Hand-over after the visit to a camping and outdoor retail chain.

They want a folding director chair with a side table and a set of pockets, for campers and for parents beside sports pitches. Today their customers carry a chair, a small table and a bag. They plan on 60,000 a year at a shop price of about 80 euros, so our ex-works cost must stay under 24 euros.

What they ask for:
- Sitters up to 120 kg, who also lean back with up to 350 N on the backrest.
- At least 470 mm clear between the armrests. The empty seat is 380 to 500 mm above the ground.
- A table with at least 220 x 340 mm of clear surface that carries 4.5 kg anywhere on it, whether or not someone is sitting. It stays on the chair when the chair is folded.
- Pockets for small things, and one that takes an A4 magazine flat. The whole set comes off for washing without tools.
- Folded, with the table on and the pockets empty, no more than 250 mm thick, to stand beside luggage in a car boot. It must stay shut while it is carried on one shoulder.
- No more than 5.5 kg complete.
- One person opens or folds it without tools, with no more than 100 N at the hands.
- It gets rained on, stands in wet grass and sand, and spends summers in the sun.
- It must pass EN 581 for camping seats, which covers strength, open tube ends and finger traps.

The maker is a mid-sized outdoor furniture factory. It has a sewing room, presses, injection moulding, woodworking, welding, tube and sheet metal work, machining and a coating line. Extrusions, castings, springs, fasteners, webbing and trimmings come from regional suppliers and catalogues.

**Design reasoning**

**What the chair has to bear**

A 120 kg sitter weighs 1,177 N. I size the seat for 1,330 N, the table for 50 N at its outer edge and the backrest for the 350 N asked. The mass limit pulls against all three.

**Folding sideways, so that the table keeps both its uprights**

A chair that folds front to back brings its front and rear uprights together. A table 340 mm long hung between them would have to come off. So I use two rigid side frames, with uprights 460 mm apart front to back, and an X between them that closes sideways. The frames stand 570 mm apart, which leaves 529 mm between the covered arm pads.

Something must hold the side frames upright on their low pivots. Collars sliding on the uprights would climb from 460 to about 780 mm as the X closes, past the arm at 641 mm. Instead, a 183 mm steel link joins each upright to the nearer cross leg. The seat cloth comes taut and ends the opening, and the sitter's weight holds it there without a latch.

**One cross frame, used twice**

One U inside the other would need two widths and two bending set-ups. The cost aim decides for two identical frames. The left side stands 28 mm ahead of the right, one tube plus a 3 mm spacer, so the legs pass each other and stay straight.

**Aluminium, with the wall where the bending is**

Each cross leg takes 1,330 / 4 = 332 N at a low pivot 285 mm to the side of the crossing, which is 95 Nm. A 25 x 2 tube has a section modulus of 770 mm³, so the bending stress is 123 MPa. The rail is worse. Moments about the crossing give a cloth pull of 665 x (236 + 285) / 138.5 = 2.5 kN, and I estimate 175 MPa in the rail against a yield of 240. A 1.2 mm wall has only 510 mm³ and would take the rail to 264 MPa.

Steel tube with a 1 mm wall would reach 218 MPa at the crossing, so it could hardly be thinner. The frame's tubes would then weigh 4.8 kg, leaving 0.7 kg for cloth, table and fittings. In 6061-T6 they weigh 2.7 kg. Posts and arms have a 1.5 mm wall, and stretchers 1.2 mm.

**Joining tube to tube**

Leaning back racks the side frames. I estimate 40 Nm at each arm joint. A flattened arm end would be a tongue 38 mm wide and 3 mm thick, good for 240 x 38 x 3² / 4 = 21 Nm. Welding would soften the T6 tube and call for heat treatment of whole side frames. So arm and stretcher ends are notched to fit round the near face of the upright, filled with a nylon saddle plug and held by two 6 mm rivets. This needs a milling cutter and no forming die.

**A backrest that lets the posts spread**

Early in the fold the links push the post tops up to 56 mm further apart. A flat, taut backrest would block that. Mine hangs 30 mm behind the posts and joins them over the last 44 mm each side, which gives 2 x (√(44² + 30²) − 44) = 18.5 mm of ease. The spring of the side frames gives the rest.

**A table that its own load locks**

A ground prop would be some 500 mm long under a table 262 mm deep, so it would have to fold in two, and it would sink in grass. A stop against the upright has a lever of 12.5 mm, so 0.5 mm of play there becomes 12 mm at the outer edge. I use a two-bar brace at each end. With 50 N at the edge, 50 x 293 / 90.5 = 162 N runs down the braces, at worst down one of them. As a 185 mm strut, a 14 x 2 steel bar buckles at about 560 N.

Pressing its finger cap takes each knee 4 mm past the straight line, onto a stop. Load then presses it harder on the stop. The hinge straps stand 16 mm off the uprights, and both bars fold in that gap.

The top is 4 mm plywood, painted all round, in the groove of a 6063 extrusion. The rim is that extrusion bent to a U, and the inner rail is a straight length of it, so one extrusion die serves both.

**Pockets on one removable panel**

A cloth panel wraps the left arm and closes with hook and loop, and two tabs hold it to the legs. An inner pocket of 330 x 230 mm takes the magazine. The deepest pocket stands 55 mm off the panel, which counts towards the folded thickness.

**How the families are made**

- Tubes are bent in the soft temper at two diameters' radius, because the outer wall stretches 25 %. Arms and stretchers are then notched, and all tubes are pierced, aged and powder coated.
- Links, straps and braces are blanked from S355 strip. This asks for round ends and metal around each hole.
- Feet, caps, spacers and saddle plugs are injection moulded, with draft and even walls. Slides in the mould make the right feet's rivet holes.
- Cloth is die cut flat, folded and sewn with 10 mm allowances.

**Bought parts and order of assembly**

Semi-tubular rivets, M4 and M6 screws, tube plugs, zip, buckle, D-rings, tapes and the shoulder strap are catalogue items.

Foam goes on the arms first, then each side frame is riveted. The right feet are riveted to their uprights before the stretcher gets in the way. The cross frames are threaded through the seat sleeves and riveted at the crossings, then at the low pivots and links. The table is built apart and hung on the right side. Left feet, post plugs, backrest and pockets follow.

**Check against the brief**

Four changes named below are missing from the model, and each of them holds up its release.

- **120 kg sitter:** to be tested. Estimates of first yield run from 1,250 to 1,820 N. Dropping into the seat at twice the rated load would bend the cross legs. The cross frames need a larger tube, sized for that drop and tested with it, and must grow wider by as much, so that the links stay clear of the table's braces.
- **350 N on the backrest:** missed on paper with full seat load, and to be tested once mended. With a 1.2 mm wall the arms' notched edges would begin to yield at an estimated 39 Nm, against 40 Nm applied. So the arms have the posts' 1.5 mm wall, for 39 x 1.5 / 1.2 = 49 Nm. Full seat load with 300 N on the backrest brings the crossings to yield, and the new cross tube must bear full seat load with 350 N.
- **Between the arms:** met, 529 mm against 470.
- **Seat height:** met, 422 mm at the cloth and 446 mm over the rails, within 380 to 500.
- **Table surface:** met, 245 x 385 mm inside the lips, with rounded corners that leave room for the 220 x 340 asked.
- **Table load:** missed in part. With a sitter the table is rated at 50 N anywhere. On four round feet the empty chair without its pockets would tip with about 31 N on the outer rim, short of the 44 N asked. So the right feet are stiff nylon and reach 65 mm out from the middle of their uprights, and a rivet through each keeps it from turning. With the pockets off, the lightest chair I expect weighs 38 N, centred 210 mm inside those uprights. It then bears 38 x (210 + 65) / (293 - 65) = 46 N on the rim, which is to be tested. A table that is lifted without pressing both caps is not locked. A spring must pull each knee past centre as the table rises, yet leave it down when stowed; its force is to be worked out.
- **Table stays on:** met. It swings down 85 degrees between the uprights. The hinges have 1 mm of end play, so that the pair doesn't bind.
- **Pockets:** met. The inner pocket has 310 x 220 mm inside its seams for the 297 x 210 of A4, and the panel comes off by hand.
- **Folded thickness:** to be worked out again. As drawn it is at most about 226 mm: 130 over the uprights, 43 for the pockets and 53 for the right feet, which reach past table and caps. Larger cross tubes meet the posts sooner and stop the fold wider, and lower links change it too; 24 mm is free.
- **Staying shut on the shoulder:** to be tested. A buckle strap ties the legs, with an estimated 15 mm to spare as drawn. A wider fold needs a longer strap, to be sized with it.
- **Mass:** to be weighed. I estimate 4.2 to 5.2 kg. A 35 x 2 cross tube, which by the lowest estimate yields at 1,250 x 1,619 / 770 = 2,630 N, just short of twice 1,330 N, adds 0.6 kg. That makes 4.8 to 5.8 kg, so the limit of 5.5 kg isn't sure to be kept. The tube's diameter and wall must be chosen anew, to bear the drop within that mass.
- **Hand force:** to be tested. I estimate 50 to 65 N without friction.
- **Weather:** to be tested. Metal is coated or plated and the stretchers drain, but no joint is sealed. For the sun, UV-stabilised grades of cloth and plastics are still to be chosen.
- **EN 581:** to be tested. Plugs, saddles and feet close all tube ends. The 14 to 16 mm gap between the rails' bends and the links can pinch a finger. The links must sit lower, until the gap reaches the 25 mm that is usual against crushed fingers, yet clear the table's brace rivets 30 mm under them, and the fold be worked out again.
- **Cost:** not costed. The repeated cross frame, the notched ends and the shared extrusion serve it. Parts and labour at 60,000 a year must be added up and come under 24 euros before release.

design.py (build123d, millimetres) builds the pieces and their assembly, and ends with product, the parts list, where each made piece names the folder of its shop programs. Its other words: bodies: what moves as one, the first standing still; joins: how the copies of a body hold; joints: a tree, each at 0 in the pose drawn; flexible: thin and springy; stops: copies that meet at the end of a range; loops: pins that close a linkage; order: each copy with the way it comes from, and how far; show: about six seconds of the product at work; set: formed after fitting; along: threaded on before the wire is fixed; slings: cloth or cord fast to two bodies; bends: pressed aside as the other moves; in_place: wound, tied or threaded where it sits; carries: the load of its use; yearly: how many are made in a year; spec: the ratings, loads, sizes and flows of such a product. Part 1 of 2:

FILE: design.py
"""Folding director chair with a side table and a pocket organizer. The sitter faces +y."""
from itertools import pairwise
from math import asin, atan2, cos, degrees, dist, hypot, pi, radians, sin, tan

from build123d import *


# Tubes
TUBE, BEND_R, CROSS_R = 25, 50, 50
CROSS_WALL, POST_WALL, LIGHT_WALL = 2, 1.5, 1.2  # the arms have the posts' wall, the stretchers the last
WIDTH, DEPTH = 570, 460  # between the centres of the uprights
GAP = 3  # spacer between two tubes, or tube and link
STAGGER = TUBE + GAP  # the left side stands this much ahead of the right
FOOT_D, FOOT_H, FOOT_FLOOR = 29.5, 19, 3
DISC_T, FOOT_LEAD = 1.5, 0.8  # a steel washer keeps the tube from cutting the foot's floor; the lead-in at its mouth
FOOT_RINGS, RING_H = (4, 10), 0.3  # grip rings in the foot's bore
RIGHT_FOOT_D, RIGHT_FOOT_H, RIGHT_FOOT_W, RIGHT_FOOT_RIB = 31.5, 28, 26, 4
RIGHT_FOOT_OUT = 65  # from the middle of the upright, against tipping under the table's load
FOOT_RIVET_Z, FOOT_GRIP = 18, RIGHT_FOOT_D - 0.4  # less the foot's draft
SOFT_GRIP = 0.6  # interference of rubber and foam
LEAN, LEAN_Z, POST_TOP = 10, 625, 192  # the post leans back from this height, over this length
ARM_Z, ARM_END_Z, ARM_RIVETS = 641, 542, (558, 588)
STRETCHER_D, STRETCHER_R, STRETCHER_Z = 22, 44, 26
STRETCHER_END_Z, STRETCHER_RIVETS = 103, (93, 73)
STAND = 12.5
SADDLE_WALL, SADDLE_HEAD, SADDLE_BOSS, SADDLE_PAST = 2, 1.5, 10, 9  # the nylon plug that backs such an end under its rivets
DRAIN = 3  # under each stretcher
TAIL_PLUG = (CROSS_WALL, 3, 10, 3)  # the tube's wall, head, depth, ribs: a short one, which ends ahead of the low pivot
POST_PLUG = (POST_WALL, 4, 13, 4)

# Folding linkage
LOW_Z, CENTRE_Z, LINK_Z = 126, 293, 397
RAIL_AT, LINK_AT, TAIL = 274, 124, 14  # along a cross leg from its centre; beyond its low pivot
LINK_W, LINK_T = 16, 2.5
FOLD = 106.1  # at the crossing, until the cross legs meet the posts
SLOPE = atan2(CENTRE_Z - LOW_Z, WIDTH / 2)
LOW_AT = hypot(WIDTH / 2, CENTRE_Z - LOW_Z)
RAIL_X, RAIL_Z = RAIL_AT * cos(SLOPE), CENTRE_Z + RAIL_AT * sin(SLOPE)
LINK_X, LINK_LOW_Z = LINK_AT * cos(SLOPE), CENTRE_Z + LINK_AT * sin(SLOPE)
LINK_L = hypot(WIDTH / 2 - LINK_X, LINK_Z - LINK_LOW_Z)

# Rivets and screws
RIVET, RIM_RIVET, SMALL_RIVET = 6, 5, 4
COAT = 0.06  # powder on each face; the stack of a pivot has four such faces
PLAY, HOLE_PLAY = 0.2, 0.3  # in a spacer and along a coated pivot; round a rivet, with room for the coat
END_PLAY = PLAY + 4 * COAT
HOLE, RIM_HOLE, SMALL_HOLE = RIVET + HOLE_PLAY, RIM_RIVET + HOLE_PLAY, SMALL_RIVET + HOLE_PLAY
SCREW, SCREW_HOLE, RAIL_SCREW_L, BACK_SCREW_L = 4, 4.5, 6, 12  # M4
HINGE_SCREW_L, HINGE_WASHER_T = 55, 1.6  # M6
BUSH_D, HINGE_PLAY = 9, 0.5  # the collar that a hinge strap turns on, and the play at each of its faces
NUT_HOLE, NUT_HEAD = 6.1, 0.5  # M4 rivet nut in a post
WAVE_GAP = 0.6 + 4 * COAT  # an M4 wave washer, squeezed to 0.6 between the knee rivet's head and the coated bars

# Table, measured outward from its hinge
HINGE_Z, BRACE_Z = 510, 367
TABLE_IN, TABLE_OUT, TABLE_R, RAIL_IN = 32, 293, 55, 34
RIM_H, RIM_WEB, RIM_LIP, RIM_WALL, RIM_BEAD = 26, 2, 7, 1.3, 0.8
RIM_UP = 1.5  # the rim's middle above its rivets and screws, for the rivet punch and the corner angles to pass under the top
RIB_PITCH, RIB_GROOVE, RIB_DEEP = 4, 1.5, 0.5
TOP_T, TOP_PLAY, EDGE_PLAY = 4, 0.6, 1  # over and round the top in its groove
STRAP_W, STRAP_RIVETS, BRACE_AT, RAIL_SCREW_Y = 16, (47, 72), 117, 170
PLATE, BAR_W, WASHER_T = 2, 14, 1
HINGE_SPACER, BRACE_SPACER, RIM_SPACER, SPACER_D = 16, 12, 7, 12
ANGLE_W, ANGLE_T, COLLAR_H = 13, 2.5, 1.7  # with a tapped collar for the rail's screw
UPPER_L, OVER_CENTRE = 104.5, 4  # the knee locks this far past the straight line
TOE, TOE_R, LUG_W, LUG_H, LUG_R = 37, 5, 8, 4.5, 1.6  # the upper bar beyond its knee
EAR_AT, EAR_W, EAR_OUT, BARB_L, BARB_H = 14, 12, 18, 4, 0.6  # inside the finger cap
CAP_L, CAP_W, CAP_H, CAP_DEEP, CAP_OFF = 28, 17, 9, 7, 4  # set off from the bar, to pass the rim
TABLE_Y = DEPTH / 2 - TUBE / 2 - HINGE_SPACER - PLATE  # half the table's depth
TOP_Z = RIM_UP + RIM_H / 2 - RIM_WALL - TOP_PLAY - TOP_T
UPPER_SLOPE = atan2(HINGE_Z - BRACE_Z, BRACE_AT) - asin(OVER_CENTRE / UPPER_L)
HINGE, BRACE_FOOT, BRACE_TOP = (WIDTH / 2, HINGE_Z), (WIDTH / 2, BRACE_Z), (WIDTH / 2 + BRACE_AT, HINGE_Z)
KNEE = (BRACE_TOP[0] - UPPER_L * cos(UPPER_SLOPE), HINGE_Z - UPPER_L * sin(UPPER_SLOPE))
LOWER_L = dist(KNEE, BRACE_FOOT)
KINK = atan2(KNEE[1] - BRACE_Z, KNEE[0] - WIDTH / 2) - UPPER_SLOPE
LUG_X = BAR_W / 2 / cos(KINK) + TOE * tan(KINK) + 0.1  # with room for the coat
KNEE_SWING = round(180 + degrees(KINK - asin((BAR_W + SPACER_D) / 2 / LOWER_L)), 1)  # until the upper bar lies on the lower one's spacer

# Cloth
CLOTH, HEM, WEBBING = 1, 9, 25  # one thickness for all cloth: backed 600D polyester
ALLOWANCE = 10  # of a seam, and the width of a bound edge
TAPE = 0.4  # thickness of the binding tape
SEAM = 0.04  # between two layers that are sewn together
LAYER = CLOTH + SEAM
SEAT_D, SEAT_SEAM, SEAT_DROP, SEAT_EASE = 370, 68, 10, 1.5
BACK_H, BACK_SEAM = 198, 44
BACK_BOW = 30  # the panel hangs this far behind the posts, which is 18 mm of ease for the fold
SEAT_LAP, BACK_LAP = 25, 12  # of the sleeves, under two rows of stitches
BACK_SCREW_AT, BACK_HOLE = 32, 7  # along the leaning post
UMBRELLA_W, UMBRELLA_H, UMBRELLA_OUT = 33, 174, 16
HANDLE_L, HANDLE_LAP, HANDLE_DROP, HANDLE_GRIP = 230, 40, 48, 70
# Along the arm, y counts from the rear post.
PAD_D, PAD_BORE, PAD_L, PAD_Y = 38, 23, 340, 242  # foam under the covers
COVER_L, COVER_NECK = 350, 24
PANEL_W, PANEL_Y, PANEL_Z, PANEL_NECK, PANEL_LAP = 360, 229, 256, 33, 30
TAB_Z, TAB_L, TAB_NECK = 294, 72, 22
ZIP_POCKET = (152, 32, 316, 222, 352)  # height, depth, length, y, z of its middle
FLAP_POCKET = (118, 32, 130, 121, 506)  # width, depth, height, y, z of its middle
OPEN_POCKET = (76, 32, 130, 219, 506)
MESH_POCKET = (131, 53, 96, 326, 526)
MESH_BASE_H, MESH_BAND_H, MESH_HOLE, MESH_PITCH, MESH_ROWS, MESH_COLUMNS = 28, 10, 6, 9.2, 11, 20
ZIP_L, ZIP_OPEN, ZIP_W, ZIP_SLOT, ZIP_DOWN = 294, 284, 26, 14, 3  # size 5 coil zip
FLAP_W, FLAP_Z, FLAP_DROP, FLAP_R, BINDING = 112, 584, 60, 22, 7
PATCH, PATCH_T, STRIP_W, STRIP_L = 25, 0.8, 16, 320  # each half of the hook and loop: patches on flap and tabs, a strip under the arm
INNER_POCKET = (330, 230, 445)  # width, height, z of its middle
TIE_Z, TIE_NECK, TIE_TAIL, TIE_EYE, TIE_ANGLES = 54, (20, -3), 17, 3.4, (-5, 50)
TIE_AHEAD, TIE_R = 27, 14.5  # its loop round the stretcher
HANK_L, HANK_T = 200, 7  # the shoulder strap, 1.2 m long, lies folded in the zip pocket
BUCKLE_W, BUCKLE_H, BUCKLE_BAR, BUCKLE_SLOT = 31, 8, 3.2, 3.5  # for 25 mm webbing

UP = (Align.CENTER, Align.CENTER, Align.MIN)
DOWN = (Align.CENTER, Align.CENTER, Align.MAX)


# ---------------------------------------------------------------- tube frame
# Side frame pieces lie in the YZ plane with the rear post on the z axis.

LEG_Z = FOOT_FLOOR + DISC_T
POST_PATH = [(0, LEG_Z), (0, LEAN_Z), (-POST_TOP * sin(radians(LEAN)), LEAN_Z + POST_TOP * cos(radians(LEAN)))]
ARM_END_Y, STRETCHER_Y = STAND, STAND + (TUBE - STRETCHER_D) / 2
ARM_PATH = [(DEPTH, LEG_Z), (DEPTH, ARM_Z), (ARM_END_Y, ARM_Z), (ARM_END_Y, ARM_END_Z)]
STRETCHER_PATH = [(STRETCHER_Y, STRETCHER_END_Z), (STRETCHER_Y, STRETCHER_Z), (DEPTH - STRETCHER_Y, STRETCHER_Z), (DEPTH - STRETCHER_Y, STRETCHER_END_Z)]
CROSS_PATH = [(-DEPTH / 2, -LOW_AT - TAIL), (-DEPTH / 2, RAIL_AT), (DEPTH / 2, RAIL_AT), (DEPTH / 2, -LOW_AT - TAIL)]
CROSS_HOLES = (-LOW_AT, 0, LINK_AT)
LEANING = Pos(0, 0, LEAN_Z) * Rot(LEAN, 0, 0)


def upright_holes(side):
    """Heights of the rivet holes that both uprights of the left (-1) or right (1) side have."""
    return [*STRETCHER_RIVETS, LOW_Z, LINK_Z, *(FOOT_RIVET_Z, BRACE_Z, HINGE_Z) * (side > 0)]


def bent_tube(path, d, wall, radius):
    with BuildPart() as tube:
        with BuildLine(Plane.YZ):
            FilletPolyline(*path, radius=radius)
        with BuildSketch(Plane.XY.offset(path[0][1])), Locations((0, path[0][0])):
            Circle(d / 2)
            Circle(d / 2 - wall, mode=Mode.SUBTRACT)
        sweep()
    return tube.part


def drills(y, heights):
    """Cutters for the rivet holes, from front to back through the tube that stands at y."""
    return [Pos(0, y, z) * Rot(90, 0, 0) * Solid.make_cylinder(HOLE / 2, TUBE + 4, Plane.XY.offset(-TUBE / 2 - 2)) for z in heights]


def make_post(side):
    with BuildPart() as post:
        add(bent_tube(POST_PATH, TUBE, POST_WALL, BEND_R))
        add(drills(0, [*upright_holes(side), *ARM_RIVETS]), mode=Mode.SUBTRACT)
        with Locations(LEANING * Pos(0, 0, BACK_SCREW_AT) * Rot(0, 90 * side, 0)):
            Cylinder(NUT_HOLE / 2, TUBE, align=UP, mode=Mode.SUBTRACT)
    return post.part


def make_arm(side):
    with BuildPart() as arm:
        add(bent_tube(ARM_PATH, TUBE, POST_WALL, BEND_R))
        Cylinder(TUBE / 2, ARM_Z, align=UP, mode=Mode.SUBTRACT)
        add(drills(DEPTH, upright_holes(side)) + drills(ARM_END_Y, ARM_RIVETS), mode=Mode.SUBTRACT)
    return arm.part


def make_stretcher():
    with BuildPart() as stretcher:
        add(bent_tube(STRETCHER_PATH, STRETCHER_D, LIGHT_WALL, STRETCHER_R))
        with Locations((0, 0), (0, DEPTH)):
            Cylinder(TUBE / 2, LOW_Z, align=UP, mode=Mode.SUBTRACT)
        add(drills(STRETCHER_Y, STRETCHER_RIVETS) + drills(DEPTH - STRETCHER_Y, STRETCHER_RIVETS), mode=Mode.SUBTRACT)
        with Locations((0, DEPTH / 2)):
            Cylinder(DRAIN / 2, STRETCHER_Z, align=UP, mode=Mode.SUBTRACT)
    return stretcher.part


def make_cross_frame():
    """A U about its centre pivots, with the seat rail up."""
    with BuildPart() as frame:
        add(bent_tube(CROSS_PATH, TUBE, CROSS_WALL, CROSS_R))
        for y in (-DEPTH / 2, DEPTH / 2):
            add(drills(y, CROSS_HOLES), mode=Mode.SUBTRACT)
    return frame.part


# ---------------------------------------------------------------- steel strips
# Each runs along +y from its first pivot. Holes are (y, diameter).

LINK_HOLES = [(0, HOLE), (LINK_L, HOLE)]
STRAP_HOLES = [(0, BUSH_D + HOLE_PLAY), *[(y, SMALL_HOLE) for y in STRAP_RIVETS]]
LOWER_HOLES = [(0, HOLE), (LOWER_L, SMALL_HOLE)]
UPPER_HOLES = [(0, RIM_HOLE), (UPPER_L, SMALL_HOLE)]
EAR_EDGE = [(0, 0), (EAR_OUT - BARB_L, 0), (EAR_OUT - BARB_L, BARB_H), (EAR_OUT - BARB_L + 1, BARB_H), (EAR_OUT, 0)]
EAR = [(x, UPPER_L + EAR_AT + e * (EAR_W / 2 + y)) for e in (-1, 1) for x, y in EAR_EDGE[::-e]]


def make_strip(holes, width, thickness):
    """Link, hinge strap and lower brace."""
    with BuildPart() as strip:
        with BuildSketch():
            with Locations((0, holes[-1][0] / 2)):
                SlotCenterToCenter(holes[-1][0], width, rotation=90)
            for y, d in holes:
                with Locations((0, y)):
                    Circle(d / 2, mode=Mode.SUBTRACT)
        extrude(amount=thickness)
    return strip.part


def make_upper_brace(hand):
    """Beyond the knee: a barbed ear for the finger cap, and a lug that stops on the lower brace's edge."""
    lug = [(0, PLATE / 2, 0), (LUG_X - LUG_R, PLATE + LUG_R, LUG_R + PLATE / 2), (LUG_X + PLATE / 2, PLATE + LUG_H, 0)]
    with BuildPart() as brace:
        add(make_strip(UPPER_HOLES, BAR_W, PLATE))
        with BuildSketch() as toe:
            with Locations((0, UPPER_L)):
                Rectangle(BAR_W, TOE, align=(Align.CENTER, Align.MIN))
                Circle(SMALL_HOLE / 2, mode=Mode.SUBTRACT)
            fillet(toe.vertices().group_by(Axis.Y)[-1].sort_by(Axis.X)[0], TOE_R)
            Polygon(*EAR, align=None)
        extrude(amount=PLATE)
        with Locations((0, UPPER_L + TOE - LUG_W / 2)):
            add(folded(lug, LUG_W, PLATE))
        if hand < 0:
            mirror(about=Plane.YZ, mode=Mode.REPLACE)
    return brace.part


ANGLE_LEGS = (TABLE_Y - RIM_WEB - RAIL_SCREW_Y, STRAP_RIVETS[1] - RAIL_IN - RIM_WEB)  # from the outer corner to the last holes
ANGLE = [(ANGLE_LEGS[0] + 8, ANGLE_T / 2, 0), (2 * ANGLE_T, 2 * ANGLE_T, -1.5 * ANGLE_T), (ANGLE_T / 2, ANGLE_LEGS[1] + 8, 0)]


def make_corner_angle():
    """Joins rim and inner rail from within."""
    with BuildPart() as angle:
        add(folded(ANGLE, ANGLE_W, ANGLE_T))
        with Locations((ANGLE_LEGS[0], 0, ANGLE_T)):
            Cylinder((SCREW + ANGLE_T) / 2, COLLAR_H, align=UP)
            Cylinder(SCREW / 2, 2 * (ANGLE_T + COLLAR_H), mode=Mode.SUBTRACT)
        with Locations(*[Pos(0, 0, x - RAIL_IN - RIM_WEB) * Rot(0, 90, 0) for x in STRAP_RIVETS]):
            Cylinder(SMALL_HOLE / 2, 2 * ANGLE_T, mode=Mode.SUBTRACT)
    return angle.part


# ---------------------------------------------------------------- table
# About the middle of its hinge line, x outward.

def rim_section():
    """Corners of the extrusion (inward, up): beads and ribs outside, a groove for the top inside."""
    top, shelf = RIM_H / 2, TOP_Z - RIM_UP
    ribs = [(x, (k - 1.5) * RIB_PITCH + e * RIB_GROOVE / 2) for k in range(4) for x, e in ((0, -1), (RIB_DEEP, -1), (RIB_DEEP, 1), (0, 1))]
    bead = [(0, top - 3), (-RIM_BEAD, top - 2.5), (-RIM_BEAD, top), (RIM_LIP, top), (RIM_LIP, top - RIM_WALL), (RIM_WEB, top - RIM_WALL)]
    ledge = [(RIM_WEB, shelf), (RIM_LIP, shelf), (RIM_LIP, shelf - RIM_WALL), (RIM_WEB, shelf - RIM_WALL)]
    return [(x, z + RIM_UP) for x, z in ribs + bead + ledge + [(x, -z) for x, z in bead[::-1]]]


RIM_PATH = [(TABLE_IN, -TABLE_Y), (TABLE_OUT, -TABLE_Y), (TABLE_OUT, TABLE_Y), (TABLE_IN, TABLE_Y)]
RIM_HOLES = [*[(x, SMALL_HOLE) for x in STRAP_RIVETS], (BRACE_AT, RIM_HOLE)]
RAIL_L = 2 * (TABLE_Y - RIM_LIP - TOP_PLAY)
TOP_X, TOP_Y = (RAIL_IN + RIM_WEB + EDGE_PLAY, TABLE_OUT - RIM_WEB - EDGE_PLAY), TABLE_Y - RIM_WEB - EDGE_PLAY
TOP_R = TABLE_R - RIM_WEB


def make_table_rim():
    with BuildPart() as rim:
        with BuildLine():
            FilletPolyline(*RIM_PATH, radius=TABLE_R)
        with BuildSketch(Plane.YZ.offset(TABLE_IN)), Locations((-TABLE_Y, 0)):
            Polygon(*rim_section(), align=None)
        sweep()
        for x, d in RIM_HOLES:
            with Locations(Pos(x, 0) * Rot(90, 0, 0)):
                Cylinder(d / 2, DEPTH, mode=Mode.SUBTRACT)
    return rim.part


def make_table_rail():
    with BuildPart() as rail:
        with BuildSketch(Plane.XZ):
            Polygon(*rim_section(), align=None)
        extrude(amount=RAIL_L / 2, both=True)
        with Locations(*[Pos(0, y) * Rot(0, 90, 0) for y in (-RAIL_SCREW_Y, RAIL_SCREW_Y)]):
            Cylinder(SCREW_HOLE / 2, 2 * RIM_LIP, mode=Mode.SUBTRACT)
    return rail.part


def make_table_top():
    with BuildPart() as top:
        with BuildSketch() as plan:
            with Locations((sum(TOP_X) / 2, 0)):
                Rectangle(TOP_X[1] - TOP_X[0], 2 * TOP_Y)
            fillet(plan.vertices().group_by(Axis.X)[-1], TOP_R)
        extrude(amount=TOP_T)
    return top.part


# ---------------------------------------------------------------- mouldings

def make_foot():
    """Mouth down, as moulded."""
    with BuildPart() as foot:
        with BuildSketch():
            Circle(FOOT_D / 2)
        extrude(amount=FOOT_H, taper=1)
        fillet(foot.edges().group_by(Axis.Z)[-1], 1.5)
        Cylinder((TUBE - SOFT_GRIP) / 2, FOOT_H - FOOT_FLOOR, align=UP, mode=Mode.SUBTRACT)  # on 25 mm tube
        chamfer(foot.edges().group_by(Axis.Z)[0].sort_by(SortBy.RADIUS)[0], FOOT_LEAD)
        with Locations(*[(0, 0, z) for z in FOOT_RINGS]):
            Torus((TUBE - SOFT_GRIP) / 2 + 2 * RING_H, 3 * RING_H)
    return foot.part


def make_right_foot():
    """Mouth up, as it stands, with a ribbed toe along +x. A rivet keeps it from turning."""
    with BuildPart() as foot:
        with BuildSketch(), Locations((RIGHT_FOOT_OUT / 2, 0)):
            RectangleRounded(RIGHT_FOOT_OUT, RIGHT_FOOT_W, 6)
        extrude(amount=FOOT_FLOOR, taper=1)
        with BuildSketch(), Locations((RIGHT_FOOT_OUT / 2, 0)):
            Rectangle(RIGHT_FOOT_OUT - 12, RIGHT_FOOT_RIB)
        extrude(amount=RIGHT_FOOT_H - 1, taper=1)
        with BuildSketch(Plane.XZ):
            Polygon((12, RIGHT_FOOT_H + 1), (RIGHT_FOOT_OUT + 1, 10), (RIGHT_FOOT_OUT + 1, RIGHT_FOOT_H + 1), align=None)
        extrude(amount=TUBE, both=True, mode=Mode.SUBTRACT)
        with BuildSketch():
            Circle(RIGHT_FOOT_D / 2)
        extrude(amount=RIGHT_FOOT_H, taper=1)
        with Locations((0, 0, FOOT_FLOOR)):
            Cone((TUBE + PLAY) / 2, (TUBE + PLAY) / 2 + 0.2, RIGHT_FOOT_H - FOOT_FLOOR, align=UP, mode=Mode.SUBTRACT)
        with Locations(Pos(0, 0, FOOT_RIVET_Z) * Rot(90, 0, 0)):
            Cylinder(HOLE / 2, 2 * TUBE, mode=Mode.SUBTRACT)
    return foot.part


SPACERS = {"Pivot spacer": (GAP, SPACER_D, RIVET), "Brace spacer": (BRACE_SPACER, SPACER_D, RIVET), "Rim spacer": (RIM_SPACER, 10, RIM_RIVET)}


def make_spacer(length, d, pin):
    bore = pin + PLAY
    with BuildPart() as spacer:
        with BuildSketch():
            Circle(d / 2)
        extrude(amount=length, taper=1)
        Cone(bore / 2 + length / 100, bore / 2, length, align=UP, mode=Mode.SUBTRACT)
    return spacer.part


def make_hinge_spacer():
    """The hinge screw clamps it fast, and the strap turns on its collar."""
    with BuildPart() as spacer:
        add(make_spacer(HINGE_SPACER - HINGE_PLAY, SPACER_D, RIVET))
        with BuildSketch(Plane.XY.offset(HINGE_SPACER - HINGE_PLAY)):
            Circle(BUSH_D / 2)
            Circle((RIVET + PLAY) / 2, mode=Mode.SUBTRACT)
        extrude(amount=PLATE + 2 * HINGE_PLAY)
    return spacer.part


SADDLES = {"Arm saddle": (TUBE, POST_WALL, [z - ARM_END_Z for z in ARM_RIVETS]), "Stretcher saddle": (STRETCHER_D, LIGHT_WALL, [STRETCHER_END_Z - z for z in STRETCHER_RIVETS])}


def half_round(wide, high, start, end):
    """Half an elliptic bar that lies on z = 0, from y = start to end, with draft on its ends."""
    with BuildPart() as bar:
        with BuildSketch(Plane.XZ.offset(-start)):
            Ellipse(wide, high)
        extrude(amount=start - end)
        with BuildSketch(), Locations((0, (start + end) / 2)):
            Rectangle(2 * TUBE, end - start)
        extrude(amount=high + 1, taper=1, mode=Mode.INTERSECT)
    return bar.part

def make_saddle(d, wall, rivets):
    """A headed shell with a boss on each rivet. The upright touches z = 0, and the tube runs along +y from its end."""
    wide, high, length = d / 2 - wall - PLAY, STAND - wall, max(rivets) + SADDLE_PAST
    with BuildPart() as saddle:
        add(half_round(d / 2 - PLAY, STAND, -SADDLE_HEAD, 0))
        add(half_round(wide, high, -SADDLE_HEAD / 2, length))
        add(half_round(wide - SADDLE_WALL, high - SADDLE_WALL, SADDLE_WALL - SADDLE_HEAD, length - SADDLE_WALL), mode=Mode.SUBTRACT)
        with Locations(*[(0, y) for y in rivets]):
            Cone(SADDLE_BOSS / 2, SADDLE_BOSS / 2 + 0.15, high - SADDLE_WALL + 0.1, align=UP)
            Cone(HOLE / 2, HOLE / 2 + 0.15, STAND, align=UP, mode=Mode.SUBTRACT)
    return saddle.part


def make_finger_cap():
    with BuildPart() as cap:
        with BuildSketch(), Locations((0, CAP_OFF)):
            RectangleRounded(CAP_L, CAP_W, 7)
        extrude(amount=CAP_H, taper=3)
        fillet(cap.edges().group_by(Axis.Z)[-1], 2)
        with BuildSketch(), Locations((0, CAP_OFF)):
            RectangleRounded(CAP_L - 4, CAP_W - 4, 5)
        extrude(amount=CAP_DEEP, taper=3, mode=Mode.SUBTRACT)
        with BuildSketch(Plane.XY.offset(CAP_DEEP)):
            RectangleRounded(EAR_W + 4, PLATE + 4, 1)
        extrude(amount=-CAP_DEEP, taper=1)
        Box(EAR_W, PLATE - SOFT_GRIP / 2, CAP_DEEP, align=UP, mode=Mode.SUBTRACT)  # the ear's barbs bite into its ends
    return cap.part


# ---------------------------------------------------------------- cloth
# A course is the middle line of a folded strip in the XZ plane: it starts and ends at points (x, z, 0)
# and runs round circles (x, z, r) between them, to the left if r > 0. The strip's width lies along y.

def straights(course):
    """Start, end and direction of each straight of a course."""
    for (x0, z0, r0), (x1, z1, r1) in pairwise(course):
        a = atan2(z1 - z0, x1 - x0) - asin((r1 - r0) / hypot(x1 - x0, z1 - z0))
        yield Vector(x0 + r0 * sin(a), z0 - r0 * cos(a)), Vector(x1 + r1 * sin(a), z1 - r1 * cos(a)), a


def face_line(course, shift):
    """The edges that run beside a course, shift to its right."""
    runs = list(straights([(x, z, r + shift) for x, z, r in course]))
    arcs = [Edge.make_tangent_arc(end, end - start, following) for (start, end, _), (following, _, _) in pairwise(runs)]
    return [Edge.make_line(start, end) for start, end, _ in runs] + arcs, runs[0][0], runs[-1][1]


def folded(course, width, thickness=CLOTH):
    sides = [face_line(course, e * thickness / 2) for e in (-1, 1)]
    with BuildPart() as strip:
        with BuildSketch(Plane.XZ):
            with BuildLine():
                add(sides[0][0] + sides[1][0])
                for end in (1, 2):
                    Line(sides[0][end], sides[1][end])
            make_face()
        extrude(amount=width / 2, both=True)
    return strip.part

def on_straight(course, k):
    """The middle of a straight, x along it and z to its left, and its length."""
    start, end, a = list(straights(course))[k]
    middle = (start + end) / 2
    return Pos(middle.X, 0, middle.Y) * Rot(0, -degrees(a), 0), (end - start).length


def shortened(course, by):
    """The same course, so much shorter at both ends."""
    (start, _, a), *_, (_, end, b) = straights(course)
    return [(start.X + by * cos(a), start.Y + by * sin(a), 0), *course[1:-1], (end.X - by * cos(b), end.Y - by * sin(b), 0)]


def sling(x, z, r, seam, lap, turn=10):
    """A course along z = 0 with a sleeve of radius r round (-x, z) and (x, z), sewn back underneath."""
    under = (x - seam, turn, -turn - LAYER) if z > r else (x - seam, -LAYER - turn, turn)
    half = [(x - seam, turn, turn), (x, z, -r), under, (x - seam - lap, -LAYER, 0)]
    return [(-u, v, s) for u, v, s in half[::-1]] + half


def loop(r, neck, long, short, gap=2 * PATCH_T, turn=4):
    """A course round the origin whose two tails hang down, with a gap for hook and loop between them."""
    x = LAYER / 2 + gap
    return [(-LAYER / 2, -long, 0), (-LAYER / 2 - turn, -neck, turn), (0, 0, -r), (x + turn, -neck, turn), (x, -short, 0)]


def pouch(width, depth, *_, over=0):
    """A pocket that bulges up from z = 0, with its seam allowances turned in; or a band that lies so far over it."""
    r, x = 0.4 * depth, (width - CLOTH) / 2
    half = [(x - r, 0.88 * depth - r, -r - over), (x + over - 2, CLOTH / 2 + 2, -2), (x - 2 - ALLOWANCE, CLOTH / 2, 0)]
    return [(-u, v, s) for u, v, s in half[::-1]] + [(0, depth - width, -width - over)] + half


def pouch_wall(size):
    """A pouch without its seam allowances."""
    course = pouch(*size)
    x, z, r = course[-2]
    return [(r - x, z, 0), *course[2:-2], (x - r, z, 0)]


SLEEVE_R, COVER_R, HEM_R = (TUBE + CLOTH) / 2, (PAD_D + CLOTH) / 2, 1.5 * CLOTH
SEAT = sling(RAIL_X - SEAT_EASE * cos(SLOPE), SEAT_DROP - SEAT_EASE * sin(SLOPE), SLEEVE_R + SEAT_EASE, SEAT_SEAM, SEAT_LAP)
BACK_X, BACK_SKEW = hypot(WIDTH, STAGGER * cos(radians(LEAN))) / 2, STAGGER / 2 * sin(radians(LEAN))
BACK_MID = POST_TOP + POST_PLUG[1] + BACK_SKEW + ALLOWANCE - BACK_H / 2  # pushed down until its sleeve tops rest on the posts
BACK = sling(BACK_X, BACK_BOW, SLEEVE_R, BACK_SEAM, BACK_LAP)
UMBRELLA_X = BACK[-1][0] - 1  # the right sleeve's cloth runs on, as a loop for an umbrella
UMBRELLA = [(UMBRELLA_X + 2, -LAYER, 0), (UMBRELLA_X, -LAYER - 3, 3), (UMBRELLA_X - UMBRELLA_W / 2, 10 - UMBRELLA_OUT, -10),
            (UMBRELLA_X - UMBRELLA_W, -LAYER - 3, 3), (UMBRELLA_X - UMBRELLA_W - 6, -LAYER, 0)]
COVER = loop(COVER_R, COVER_NECK, COVER_NECK + ALLOWANCE, COVER_NECK + ALLOWANCE, gap=0)  # sewn shut
PANEL = loop(COVER_R, PANEL_NECK, ARM_Z - PANEL_Z, PANEL_NECK + PANEL_LAP)
TAB = loop(SLEEVE_R, TAB_NECK, TAB_L, TAB_NECK + PATCH)
HANDLE_HALF = [(HANDLE_GRIP / 2, 25 - HANDLE_DROP, 25), (HANDLE_L / 2 - HANDLE_LAP, -8, -8), (HANDLE_L / 2, 0, 0)]
HANDLE = [(-x, z, r) for x, z, r in HANDLE_HALF[::-1]] + HANDLE_HALF
FLAP_OUT = FLAP_POCKET[1] + CLOTH + 2 * PATCH_T
FLAP_FRONT = 16  # the flap hangs straight from this far under its seam
FLAP = [(-10, CLOTH / 2, 0), (0, CLOTH / 2 + 2, 2), (-FLAP_FRONT, FLAP_OUT - 20, 20), (-FLAP_DROP, FLAP_OUT, 0)]
INNER = [(-INNER_POCKET[1] / 2, 0, 0), (INNER_POCKET[1] / 2, HEM_R, HEM_R), (INNER_POCKET[1] / 2 - HEM, 2 * HEM_R, 0)]
FRONT_PLY, REAR_PLY = (a % pi for _, _, a in list(straights(BACK))[4:6])  # of a backrest sleeve, from the panel
SLEEVE_OPEN, SLEEVE_TIP = (FRONT_PLY - REAR_PLY) / 2, 36
TOP_SLEEVE_R = SLEEVE_R - TAPE  # the sleeve's top lies within the binding
SLEEVE_HALF = (TOP_SLEEVE_R - SLEEVE_TIP * sin(SLEEVE_OPEN)) / cos(SLEEVE_OPEN)
SLEEVE = [(-SLEEVE_TIP, SLEEVE_HALF, 0), (0, 0, -TOP_SLEEVE_R), (-SLEEVE_TIP, -SLEEVE_HALF, 0)]
MESH_BAND = pouch(*MESH_POCKET, over=LAYER)  # elastic and base lap over the mesh
ZIP_STRAIGHT = 3
ZIP_AT = on_straight(pouch(*ZIP_POCKET), ZIP_STRAIGHT)[0] * Pos(-ZIP_DOWN, 0)


def tie_tail(e, turn=5):
    """From the neck of the buckle strap to the eye round a buckle's bar: the rear (-1) or front (1) tail."""
    at = Pos(TIE_NECK[0], TIE_NECK[1] + e * (LAYER / 2 + turn)) * Rot(0, 0, TIE_ANGLES[e > 0])
    nodes = [(0, turn, turn), (TIE_TAIL, TIE_EYE, TIE_EYE), (TIE_TAIL - 10, LAYER + 2, -2), (TIE_TAIL - 15, LAYER, 0)]
    return [(*tuple((at * Pos(u, e * (v - turn))).position)[:2], r) for u, v, r in nodes]


TIE_LOOP = [tie_tail(-1)[0], (0, 0, -SLEEVE_R), (0, TIE_AHEAD, -TIE_R)]  # round leg and stretcher, sewn at the neck
# The spare end lies doubled round the loop; let out through the buckle, it reaches round both legs of the folded chair
TIE_OVER = LAYER + 2 * HEM_R
TIE_SPARE = [(2, -SLEEVE_R - TIE_OVER, 0), *[(x, y, r - TIE_OVER) for x, y, r in TIE_LOOP[1:]],
             (TIE_R + LAYER + HEM_R, TIE_AHEAD - 1, -HEM_R), *[(x, y, LAYER - r) for x, y, r in TIE_LOOP[::-1]]]
TIE = [*TIE_SPARE, *tie_tail(-1)[2:0:-1], *TIE_LOOP, *tie_tail(1)]


def make_seat():
    return folded(SEAT, SEAT_D)


def make_backrest():
    """The sitter's side is +z, and y runs down the posts."""
    with BuildPart() as back:
        add(folded(BACK, BACK_H))
        add(folded(UMBRELLA, UMBRELLA_H))
        with Locations(*[Pos(e * BACK_X, BACK_MID - BACK_SCREW_AT - e * BACK_SKEW, BACK_BOW) * Rot(0, 90 * e, 0) for e in (-1, 1)]):
            Cylinder(BACK_HOLE / 2, TUBE, align=UP, mode=Mode.SUBTRACT)
    return back.part


def make_organizer_panel():
    return folded(PANEL, PANEL_W)


def make_gusset(course, step=CLOTH):
    """Closes a pocket or sleeve. Its seam allowance is turned in all round, and steps down from the pocket's own onto the panel."""
    edges, start, end = face_line(course, CLOTH / 2 + SEAM)
    with BuildPart() as gusset:
        with BuildSketch() as outline:
            with BuildLine():
                add(edges)
                Polyline(start, *[start + (3, -step), end + (-3, -step)] * (step > 0), end)
            make_face()
        extrude(amount=ALLOWANCE)
        extrude(offset(outline.sketch, -CLOTH, mode=Mode.PRIVATE), ALLOWANCE - CLOTH, mode=Mode.SUBTRACT)
    return gusset.part


def make_zip_pocket():
    with BuildPart() as pocket:
        add(make_pocket(ZIP_POCKET))
        with Locations(ZIP_AT):
            Box(ZIP_SLOT, ZIP_OPEN, 4 * CLOTH, mode=Mode.SUBTRACT)
    return pocket.part


MESH_HOLES = [((column - (MESH_COLUMNS - 1 - row % 2) / 2) * MESH_PITCH, (row - MESH_ROWS // 2) * MESH_PITCH * sin(pi / 3))
              for row in range(MESH_ROWS) for column in range(MESH_COLUMNS - row % 2)]  # from the middle of the flat


def make_mesh_pocket():
    line = Wire(face_line(pouch(*MESH_POCKET), 0)[0])
    spots = [(line @ (0.5 + s / line.length), line % (0.5 + s / line.length), y) for s, y in MESH_HOLES]
    with BuildPart() as pocket:
        add(make_pocket(MESH_POCKET))
        add(folded(pouch_wall(MESH_POCKET), MESH_POCKET[2] + 2 * ALLOWANCE))
        with Locations(*[Plane((at.X, y, at.Y), z_dir=(-way.Y, 0, way.X)) for at, way, y in spots]):
            Cylinder(MESH_HOLE / 2, 3 * CLOTH, mode=Mode.SUBTRACT)
    return pocket.part


def make_flap():
    with BuildPart() as flap:
        add(folded(FLAP, FLAP_W))
        fillet(flap.edges().group_by(Axis.X)[0].filter_by(Axis.Z), FLAP_R)
    return flap.part


def make_flap_binding():
    with BuildPart() as binding:
        with BuildSketch():
            for inset, mode in ((0, Mode.ADD), (BINDING, Mode.SUBTRACT)):
                RectangleRounded(2 * (FLAP_DROP - inset), FLAP_W - 2 * inset, FLAP_R - inset, mode=mode)
            split(bisect_by=Plane.YZ.offset(-FLAP_FRONT), keep=Keep.BOTTOM)
        extrude(amount=CLOTH)
    return binding.part


def make_pocket(size):
    """The open and the flapped pocket."""
    return folded(pouch(*size), size[2])


def make_mesh_band(height):
    """The elastic above the mesh and the base below it."""
    return folded(MESH_BAND, height)


def make_inner_pocket():
    return folded(INNER, INNER_POCKET[0])


def make_arm_cover():
    return folded(COVER, COVER_L)


def make_webbing(course):
    """Leg tab, carry handle and buckle strap."""
    return folded(course, WEBBING)


def make_arm_pad():
    with BuildPart() as pad:
        with BuildSketch(Plane.XZ):
            Circle((PAD_D + SOFT_GRIP) / 2)
            Circle(PAD_BORE / 2, mode=Mode.SUBTRACT)
        extrude(amount=PAD_L / 2, both=True)
    return pad.part


# ---------------------------------------------------------------- bought parts

FRAME_GRIP, LINK_GRIP = TUBE + STAND, TUBE + GAP + LINK_T + END_PLAY
CLIP_T = WASHER_T
RIVETS = {  # diameter and grip; those that are pivots are set with play
    "Pivot rivet": (RIVET, 2 * TUBE + GAP + END_PLAY), "Link rivet": (RIVET, LINK_GRIP), "Long link rivet": (RIVET, LINK_GRIP + CLIP_T),
    "Frame rivet": (RIVET, FRAME_GRIP), "Ring frame rivet": (RIVET, FRAME_GRIP + CLIP_T),
    "Brace rivet": (RIVET, TUBE + BRACE_SPACER + PLATE + END_PLAY), "Foot rivet": (RIVET, FOOT_GRIP),
    "Strap rivet": (SMALL_RIVET, PLATE + RIM_WEB + ANGLE_T), "Rim rivet": (RIM_RIVET, PLATE + RIM_SPACER + RIM_WEB + END_PLAY),
    "Knee rivet": (SMALL_RIVET, 2 * PLATE + WASHER_T + WAVE_GAP)}


def make_rivet(d, grip):
    """A dome-head rivet as set, the head on z = 0 and the hollow tail rolled over under the grip."""
    with BuildPart() as rivet:
        with BuildSketch(Plane.XZ):
            with BuildLine():
                tail = -grip - 0.3 * d
                Polyline((0.9 * d, 0), (d / 2, 0), (d / 2, -grip), (0.75 * d, -grip), (0.7 * d, tail), (0.45 * d, tail), (0.35 * d, -grip), (0, 0.2 * d - grip), (0, 0.3 * d))
                TangentArc((0, 0.3 * d), (0.9 * d, 0), tangent=(1, 0))
            make_face()
        revolve(axis=Axis.Z)
    return rivet.part


def make_screw(d, length):
    """Pan head with a cross recess."""
    high = round(0.77 * d, 1)
    with BuildPart() as screw:
        Cylinder(d, high, align=UP)
        fillet(screw.edges().group_by(Axis.Z)[-1], 0.45 * d)
        with Locations((0, 0, high)), PolarLocations(0, 2, angular_range=180):
            Box(1.1 * d, 0.2 * d, d / 2, align=DOWN, mode=Mode.SUBTRACT)
        Cylinder(d / 2, length, align=DOWN)
        chamfer(screw.edges().group_by(Axis.Z)[0], 0.1 * d)
    return screw.part


def make_lock_nut():
    """M6, with a nylon insert."""
    with BuildPart() as nut:
        with BuildSketch():
            RegularPolygon(5, 6, major_radius=False)
        extrude(amount=5.2)
        Cylinder(4.5, 7, align=UP)
        Hole(RIVET / 2)
    return nut.part


def make_rivet_nut():
    """Its head lies on z = 0. The collar that setting folds behind the wall is left out."""
    with BuildPart() as nut:
        Cylinder(3.45, NUT_HEAD, align=UP)
        Cylinder(2.95, 10, align=DOWN)
        with Locations((0, 0, NUT_HEAD)):
            CounterBoreHole(SCREW / 2, 2.35, 6)
    return nut.part


def make_washer(bore, d, thickness=WASHER_T):
    with BuildPart() as washer:
        Cylinder(d / 2, thickness, align=UP)
        Hole(bore / 2)
    return washer.part


def make_plug(wall, top, deep, ribs):
    """For 25 mm tube, whose end lies on z = 0. The ribs are drawn as the bore squeezes them."""
    with BuildPart() as plug:
        Cylinder(TUBE / 2, top, align=UP)
        fillet(plug.edges().group_by(Axis.Z)[-1], 0.4 * top)
        Cylinder(TUBE / 2 - wall - 1.2, deep, align=DOWN)
        with Locations(*[(0, 0, -deep * (k + 1) / (ribs + 0.6)) for k in range(ribs)]):
            Cylinder(TUBE / 2 - wall + 0.04, 0.9, align=UP)
        Cylinder(TUBE / 2 - wall - 2.8, deep, align=DOWN, mode=Mode.SUBTRACT)
    return plug.part


def make_d_ring():
    """A 20 mm D-ring in its clip, which lies on z = 0 under a rivet; the ring hangs along +x."""
    knuckle, wire = Pos(14, 0, 2.3), 1.3
    with BuildPart() as ring:
        with BuildSketch():
            Circle(6)
            Rectangle(14, 10, align=(Align.MIN, Align.CENTER))
            Circle(HOLE / 2, mode=Mode.SUBTRACT)
        extrude(amount=CLIP_T)
        with Locations(knuckle * Rot(90, 0, 0)):
            Cylinder(2.2, 10)
        with BuildLine(Plane(knuckle)):
            FilletPolyline((0, 0), (0, 10), (20, 10), (20, -10), (0, -10), (0, -0.5), radius=[3, 9.5, 9.5, 3])
        with BuildSketch(Plane(knuckle.position, z_dir=(0, 1, 0))):
            Circle(wire)
        sweep()
    return ring.part


def make_binding(course, width):
    """Tape folded round all edges of a cloth."""
    layers = [(shortened(course, -TAPE), width + 2 * TAPE, CLOTH + 2 * TAPE, Mode.ADD), (course, width, CLOTH + 2 * SEAM, Mode.SUBTRACT),
              (shortened(course, ALLOWANCE - TAPE), width - 2 * (ALLOWANCE - TAPE), 2 * CLOTH, Mode.SUBTRACT)]
    with BuildPart() as binding:
        for line, wide, thick, mode in layers:
            with BuildSketch(Plane.XZ):
                for edge in face_line(line, 0)[0]:
                    trace(edge, thick)
            extrude(amount=wide / 2, both=True, mode=mode)
    return binding.part


def make_mouth_binding(size):
    with BuildPart() as binding:
        with Locations((0, (size[2] - ALLOWANCE) / 2 + TAPE)):
            add(folded(pouch_wall(size), ALLOWANCE, CLOTH + 2 * TAPE))
        add(make_pocket(size), mode=Mode.SUBTRACT)
    return binding.part


def make_hook_and_loop(width, length):
    """One half, its hooks or loops on z = 0."""
    with BuildPart() as tape:
        Box(width, length, PATCH_T, align=DOWN)
    return tape.part


def make_shoulder_strap():
    """A hank of webbing with a snap hook for a D-ring at each end; the length adjuster lies inside it."""
    with BuildPart() as strap:
        with BuildSketch(Plane.YZ):
            SlotOverall(HANK_L, HANK_T)
        extrude(amount=WEBBING / 2, both=True)
        with BuildSketch(), GridLocations(0, HANK_L + 30, 1, 2):
            SlotOverall(40, 18, rotation=90)
            SlotOverall(32, 10, rotation=90, mode=Mode.SUBTRACT)
        extrude(amount=2, both=True)
    return strap.part


def make_zip():
    """Its tapes lie under z = 0."""
    with BuildPart() as tape:
        Box(ZIP_W, ZIP_L, 0.8, align=DOWN)
        with GridLocations(3.2, 0, 2, 1):
            Box(2.8, ZIP_OPEN, 1.6, align=UP)
    return tape.part


def make_zip_slider():
    with BuildPart() as slider:
        Box(10, 10, 4, align=UP)
        Box(6.2, 10, 1.7, align=UP, mode=Mode.SUBTRACT)
        with BuildSketch(Plane.XY.offset(3)), Locations((-14, 0)):
            SlotOverall(34, 9)
            with Locations((-5, 0)):
                SlotOverall(18, 4.5, mode=Mode.SUBTRACT)
        extrude(amount=1.6)
    return slider.part


def make_buckle(socket):
    """Half of a side-release buckle, along +x from the bar that the webbing goes round."""
    start = (Align.MIN, Align.CENTER)
    with BuildPart() as half:
        with BuildSketch():
            with Locations((-BUCKLE_BAR / 2, 0)):
                RectangleRounded(18, BUCKLE_W, 2.5, align=start)
            with Locations(*[(BUCKLE_BAR / 2 + k * (BUCKLE_BAR + BUCKLE_SLOT), 0) for k in range(1 if socket else 2)]):
                Rectangle(BUCKLE_SLOT, WEBBING + 1, align=start, mode=Mode.SUBTRACT)
            if not socket:
                with Locations((15, 0)):
                    Rectangle(18, 3.5, align=start)
                for e in (-1, 1):
                    Polygon(*[(x, e * y) for x, y in ((15, 10), (28, 10), (37, 5.5), (37, 7.5), (30, 14.5), (23, 15.5), (23, 13), (15, 13))][::e], align=None)
        extrude(amount=2.2, both=True)
        if socket:
            with BuildSketch():
                with Locations((7, 0)):
                    RectangleRounded(22.5, BUCKLE_W, 2.5, align=start)
            extrude(amount=BUCKLE_H / 2, both=True)
            with Locations((20, 0)):
                Box(22, WEBBING + 1, 5.2, mode=Mode.SUBTRACT)
            with Locations((16.5, -19), (16.5, 19)):
                Cylinder(8, BUCKLE_H, mode=Mode.SUBTRACT)
    return half.part


# ---------------------------------------------------------------- places
# side: -1 left, 1 right. end: -1 rear, 1 front. A cross frame is named for the side of its rail, and lies in that side's plane.

ENDS = SIDES = (-1, 1)
LEFT, RIGHT = (Pos(side * WIDTH / 2, -side * STAGGER / 2 - DEPTH / 2) for side in SIDES)
CROSS = [Pos(0, -side * STAGGER / 2, CENTRE_Z) * Rot(0, side * (90 - degrees(SLOPE)), 0) for side in SIDES]
TABLE = Pos(WIDTH / 2, -STAGGER / 2, HINGE_Z)
BACK_AT = Pos(0, -DEPTH / 2) * LEANING * Pos(0, 0, BACK_MID) * Rot(0, 0, -degrees(atan2(STAGGER * cos(radians(LEAN)), WIDTH))) * Rot(-90, 0, 0) * Pos(0, 0, -BACK_BOW)
SEAT_AT = Pos(0, 0, RAIL_Z - SEAT_DROP)
PIVOTS = [(-WIDTH / 2, LOW_Z), (0, CENTRE_Z), (WIDTH / 2, LOW_Z)]
LINK_ENDS = {side: [(side * WIDTH / 2, LINK_Z), (side * LINK_X, LINK_LOW_Z)] for side in SIDES}
UPPER_IN = HINGE_SPACER + PLATE - RIM_SPACER - PLATE  # from the inner face of the upright


def stack(side, end, point, inward, way=1):
    """On the rivet through point (x, z), so far inward of the inner face of that side's upright; z points inward (1) or outward (-1)."""
    return Location(Plane((point[0], -side * STAGGER / 2 + end * (DEPTH / 2 - TUBE / 2 - inward), point[1]), (1, 0, 0), (0, -end * way, 0)))


def head(side, end, point):
    return stack(side, end, point, -TUBE, -1)


def strip_at(side, end, start, toward, inward):
    """As stack, with y turned toward the second point."""
    return stack(side, end, start, inward) * Rot(0, 0, degrees(atan2(start[0] - toward[0], end * (toward[1] - start[1]))))


def on_panel(y, z, x_dir=(0, -1, 0)):
    """On the organizer's outer face, z outward."""
    return LEFT * Location(Plane((-LAYER - SEAM / 2, y, z), x_dir, (-1, 0, 0)))


def floor(place, height):
    """At the lower end of a pocket of that height."""
    return place * Pos(0, ALLOWANCE - height / 2) * Rot(90, 0, 0)


def closed(place):
    """The two halves of a hook and loop that meet there."""
    return [place, place * Rot(180, 0, 0)]


def under_neck(place, down):
    """Between the tails of a loop."""
    return closed(place * Pos(PATCH_T, 0, -down) * Rot(0, 90, 0))


def copies(name, *numbers):
    return [f"{name}-{n}" for n in numbers]


if __name__ == "__main__":
    rivet = {name: make_rivet(*size) for name, size in RIVETS.items()}

    spacer = {name: make_spacer(*size) for name, size in SPACERS.items()}
    plug, post_plug, foot, foot_washer = make_plug(*TAIL_PLUG), make_plug(*POST_PLUG), make_foot(), make_washer(6.4, TUBE, DISC_T)
    rail_screw, back_screw, rivet_nut = make_screw(SCREW, RAIL_SCREW_L), make_screw(SCREW, BACK_SCREW_L), make_rivet_nut()
    hinge_screw, hinge_spacer, hinge_washer, hinge_nut = make_screw(RIVET, HINGE_SCREW_L), make_hinge_spacer(), make_washer(6.4, 12, HINGE_WASHER_T), make_lock_nut()
    arm_saddle, stretcher_saddle = (make_saddle(*size) for size in SADDLES.values())
    washer, wave_washer, right_foot = make_washer(4.3, 12), make_washer(4.3, 9, 0.5), make_right_foot()
    stretcher, cross, link, ring = make_stretcher(), make_cross_frame(), make_strip(LINK_HOLES, LINK_W, LINK_T), make_d_ring()
    strap, lower, angle = make_strip(STRAP_HOLES, STRAP_W, PLATE), make_strip(LOWER_HOLES, BAR_W, PLATE), make_corner_angle()
    cap, pad, tab, handle = make_finger_cap(), make_arm_pad(), make_webbing(TAB), make_webbing(HANDLE)
    sleeve_top, zip_end = make_gusset(SLEEVE, 0), make_gusset(pouch(*ZIP_POCKET))
    patch, long_patch = make_hook_and_loop(PATCH, PATCH), make_hook_and_loop(STRIP_W, STRIP_L)
    corners = [(side, end) for side in SIDES for end in ENDS]
    link_pivots = [(side, end, point) for side in SIDES for point in LINK_ENDS[side] for end in ENDS]
    ringed = (-1, 1, LINK_ENDS[-1][0])
    legs = [at * Pos(0, y) for at in (LEFT, RIGHT) for y in (0, DEPTH)]
    back_nuts = [at * LEANING * Pos(0, 0, BACK_SCREW_AT) * Rot(0, 90 * side, 0) * Pos(0, 0, TUBE / 2) for side, at in zip(SIDES, (LEFT, RIGHT))]

    uppers = [strip_at(1, end, BRACE_TOP, KNEE, UPPER_IN) for end in ENDS]
    zipped, flapped, opened, meshed = on_panel(*ZIP_POCKET[3:], (0, 0, 1)), *(on_panel(*p[3:]) for p in (FLAP_POCKET, OPEN_POCKET, MESH_POCKET))
    flap, panel, cover = on_panel(FLAP_POCKET[3], FLAP_Z, (0, 0, 1)), LEFT * Pos(0, PANEL_Y, ARM_Z), RIGHT * Pos(0, PAD_Y, ARM_Z)
    tabs = [LEFT * Location(Plane((0, y, TAB_Z), (-1, 0, 0), (0, end, 0))) for end, y in zip(ENDS, (0, DEPTH))]
    buckles = [RIGHT * Pos(*tie_tail(e)[1][:2], TIE_Z) * Rot(0, 0, turn) * Rot(90, 0, 0) for e, turn in zip(ENDS, TIE_ANGLES)]
    assembly = Compound(children=[
        LEFT * make_post(-1),  # Left post-1
        RIGHT * make_post(1),  # Right post-1
        LEFT * make_arm(-1),  # Left arm-1
        RIGHT * make_arm(1),  # Right arm-1
        *[at * stretcher for at in (LEFT, RIGHT)],  # Stretcher
        *[strip_at(side, -1, (side * WIDTH / 2, ARM_END_Z), (side * WIDTH / 2, ARM_Z), 0) * arm_saddle for side in SIDES],  # Arm saddle
        *[strip_at(side, end, (side * WIDTH / 2, STRETCHER_END_Z), (side * WIDTH / 2, 0), 0) * stretcher_saddle for side, end in corners],  # Stretcher saddle
        *[at * cross for at in CROSS],  # Cross frame
        *[at * right_foot for at in legs[2:]],  # Right foot
        *[stack(1, end, (WIDTH / 2, FOOT_RIVET_Z), -(TUBE + FOOT_GRIP) / 2, -1) * rivet["Foot rivet"] for end in ENDS],  # Foot rivet
        *[at * Pos(0, 0, FOOT_H) * Rot(180, 0, 0) * foot for at in legs[:2]],  # Foot
        *[at * Pos(0, 0, FOOT_FLOOR) * foot_washer for at in legs],  # Foot washer
        *[at * Pos(0, *CROSS_PATH[k]) * Rot(180, 0, 0) * plug for at in CROSS for k in (0, -1)],  # Plug
        *[at * LEANING * Pos(0, 0, POST_TOP) * post_plug for at in (LEFT, RIGHT)],  # Post plug
        *[head(side, end, (side * WIDTH / 2, STRETCHER_RIVETS[0])) * rivet["Frame rivet"] for side, end in corners],  # Frame rivet
        head(-1, -1, (-WIDTH / 2, ARM_RIVETS[0])) * rivet["Frame rivet"],  # Frame rivet-5
        head(1, -1, (WIDTH / 2, ARM_RIVETS[0])) * rivet["Ring frame rivet"],  # Ring frame rivet-1
        *[head(side, end, (side * WIDTH / 2, STRETCHER_RIVETS[1])) * rivet["Frame rivet"] for side, end in corners],  # Frame rivet
        *[head(side, -1, (side * WIDTH / 2, ARM_RIVETS[1])) * rivet["Frame rivet"] for side in SIDES],  # Frame rivet
        *[head(-end, end, point) * rivet["Pivot rivet"] for point in PIVOTS for end in ENDS],  # Pivot rivet
        *[stack(-end, end, point, 0) * spacer["Pivot spacer"] for point in PIVOTS for end in ENDS],  # Pivot spacer
        *[stack(*at, 0) * spacer["Pivot spacer"] for at in link_pivots],  # Pivot spacer
        *[strip_at(side, -1, *LINK_ENDS[side], GAP) * link for side in SIDES],  # Rear link
        *[strip_at(side, 1, *LINK_ENDS[side], GAP) * link for side in SIDES],  # Front link
        *[head(*at) * rivet["Link rivet"] for at in link_pivots if at != ringed],  # Link rivet
        head(*ringed) * rivet["Long link rivet"],  # Long link rivet-1
        stack(*ringed, GAP + LINK_T + END_PLAY) * Rot(0, 0, 230) * ring,  # D-ring-1
        stack(1, -1, (WIDTH / 2, ARM_RIVETS[0]), STAND) * Rot(0, 0, 90) * ring,  # D-ring-2
        TABLE * make_table_rim(),  # Table rim-1
        TABLE * Pos(RAIL_IN, 0) * make_table_rail(),  # Table rail-1
        TABLE * Pos(0, 0, TOP_Z) * make_table_top(),  # Table top-1
        *[TABLE * Location(Plane((RAIL_IN + RIM_WEB, end * (TABLE_Y - RIM_WEB), 0), (0, -end, 0), (1, 0, 0))) * angle for end in ENDS],  # Corner angle
        *[TABLE * Pos(RAIL_IN, end * RAIL_SCREW_Y) * Rot(0, -90, 0) * rail_screw for end in ENDS],  # Rail screw
        *[strip_at(1, end, HINGE, BRACE_TOP, HINGE_SPACER) * strap for end in ENDS],  # Hinge strap
        *[stack(1, end, (WIDTH / 2 + x, HINGE_Z), HINGE_SPACER, -1) * rivet["Strap rivet"] for end in ENDS for x in STRAP_RIVETS],  # Strap rivet
        *[head(1, end, HINGE) * hinge_screw for end in ENDS],  # Hinge screw
        *[stack(1, end, HINGE, HINGE_SPACER + PLATE + HINGE_PLAY) * hinge_washer for end in ENDS],  # Hinge washer
        *[stack(1, end, HINGE, HINGE_SPACER + PLATE + HINGE_PLAY + HINGE_WASHER_T) * hinge_nut for end in ENDS],  # Hinge nut
        *[stack(1, end, HINGE, 0) * hinge_spacer for end in ENDS],  # Hinge spacer
        *[head(1, end, BRACE_FOOT) * rivet["Brace rivet"] for end in ENDS],  # Brace rivet
        *[stack(1, end, BRACE_FOOT, 0) * spacer["Brace spacer"] for end in ENDS],  # Brace spacer
        *[strip_at(1, end, BRACE_FOOT, KNEE, BRACE_SPACER) * lower for end in ENDS],  # Lower brace
        uppers[0] * make_upper_brace(1),  # Rear upper brace-1
        uppers[1] * make_upper_brace(-1),  # Front upper brace-1
        *[at * Pos(-end * (EAR_OUT - CAP_DEEP), UPPER_L + EAR_AT, PLATE / 2) * Rot(0, -90 * end, 0) * Rot(0, 0, 90 * end) * cap for end, at in zip(ENDS, uppers)],  # Finger cap
        *[stack(1, end, KNEE, UPPER_IN - WAVE_GAP, -1) * rivet["Knee rivet"] for end in ENDS],  # Knee rivet
        *[stack(1, end, KNEE, UPPER_IN, -1) * wave_washer for end in ENDS],  # Wave washer
        *[stack(1, end, KNEE, UPPER_IN + PLATE) * washer for end in ENDS],  # Knee washer
        *[stack(1, end, BRACE_TOP, UPPER_IN - END_PLAY, -1) * rivet["Rim rivet"] for end in ENDS],  # Rim rivet
        *[stack(1, end, BRACE_TOP, UPPER_IN + PLATE) * spacer["Rim spacer"] for end in ENDS],  # Rim spacer
        SEAT_AT * make_seat(),  # Seat-1
        SEAT_AT * make_binding(SEAT, SEAT_D),  # Seat binding-1
        *[SEAT_AT * Pos(side * SEAT[5][0], 0, SEAT[5][1] + SEAT[5][2] - LAYER) * Rot(0, 0, 90) * handle for side in SIDES],  # Carry handle
        BACK_AT * make_backrest(),  # Backrest-1
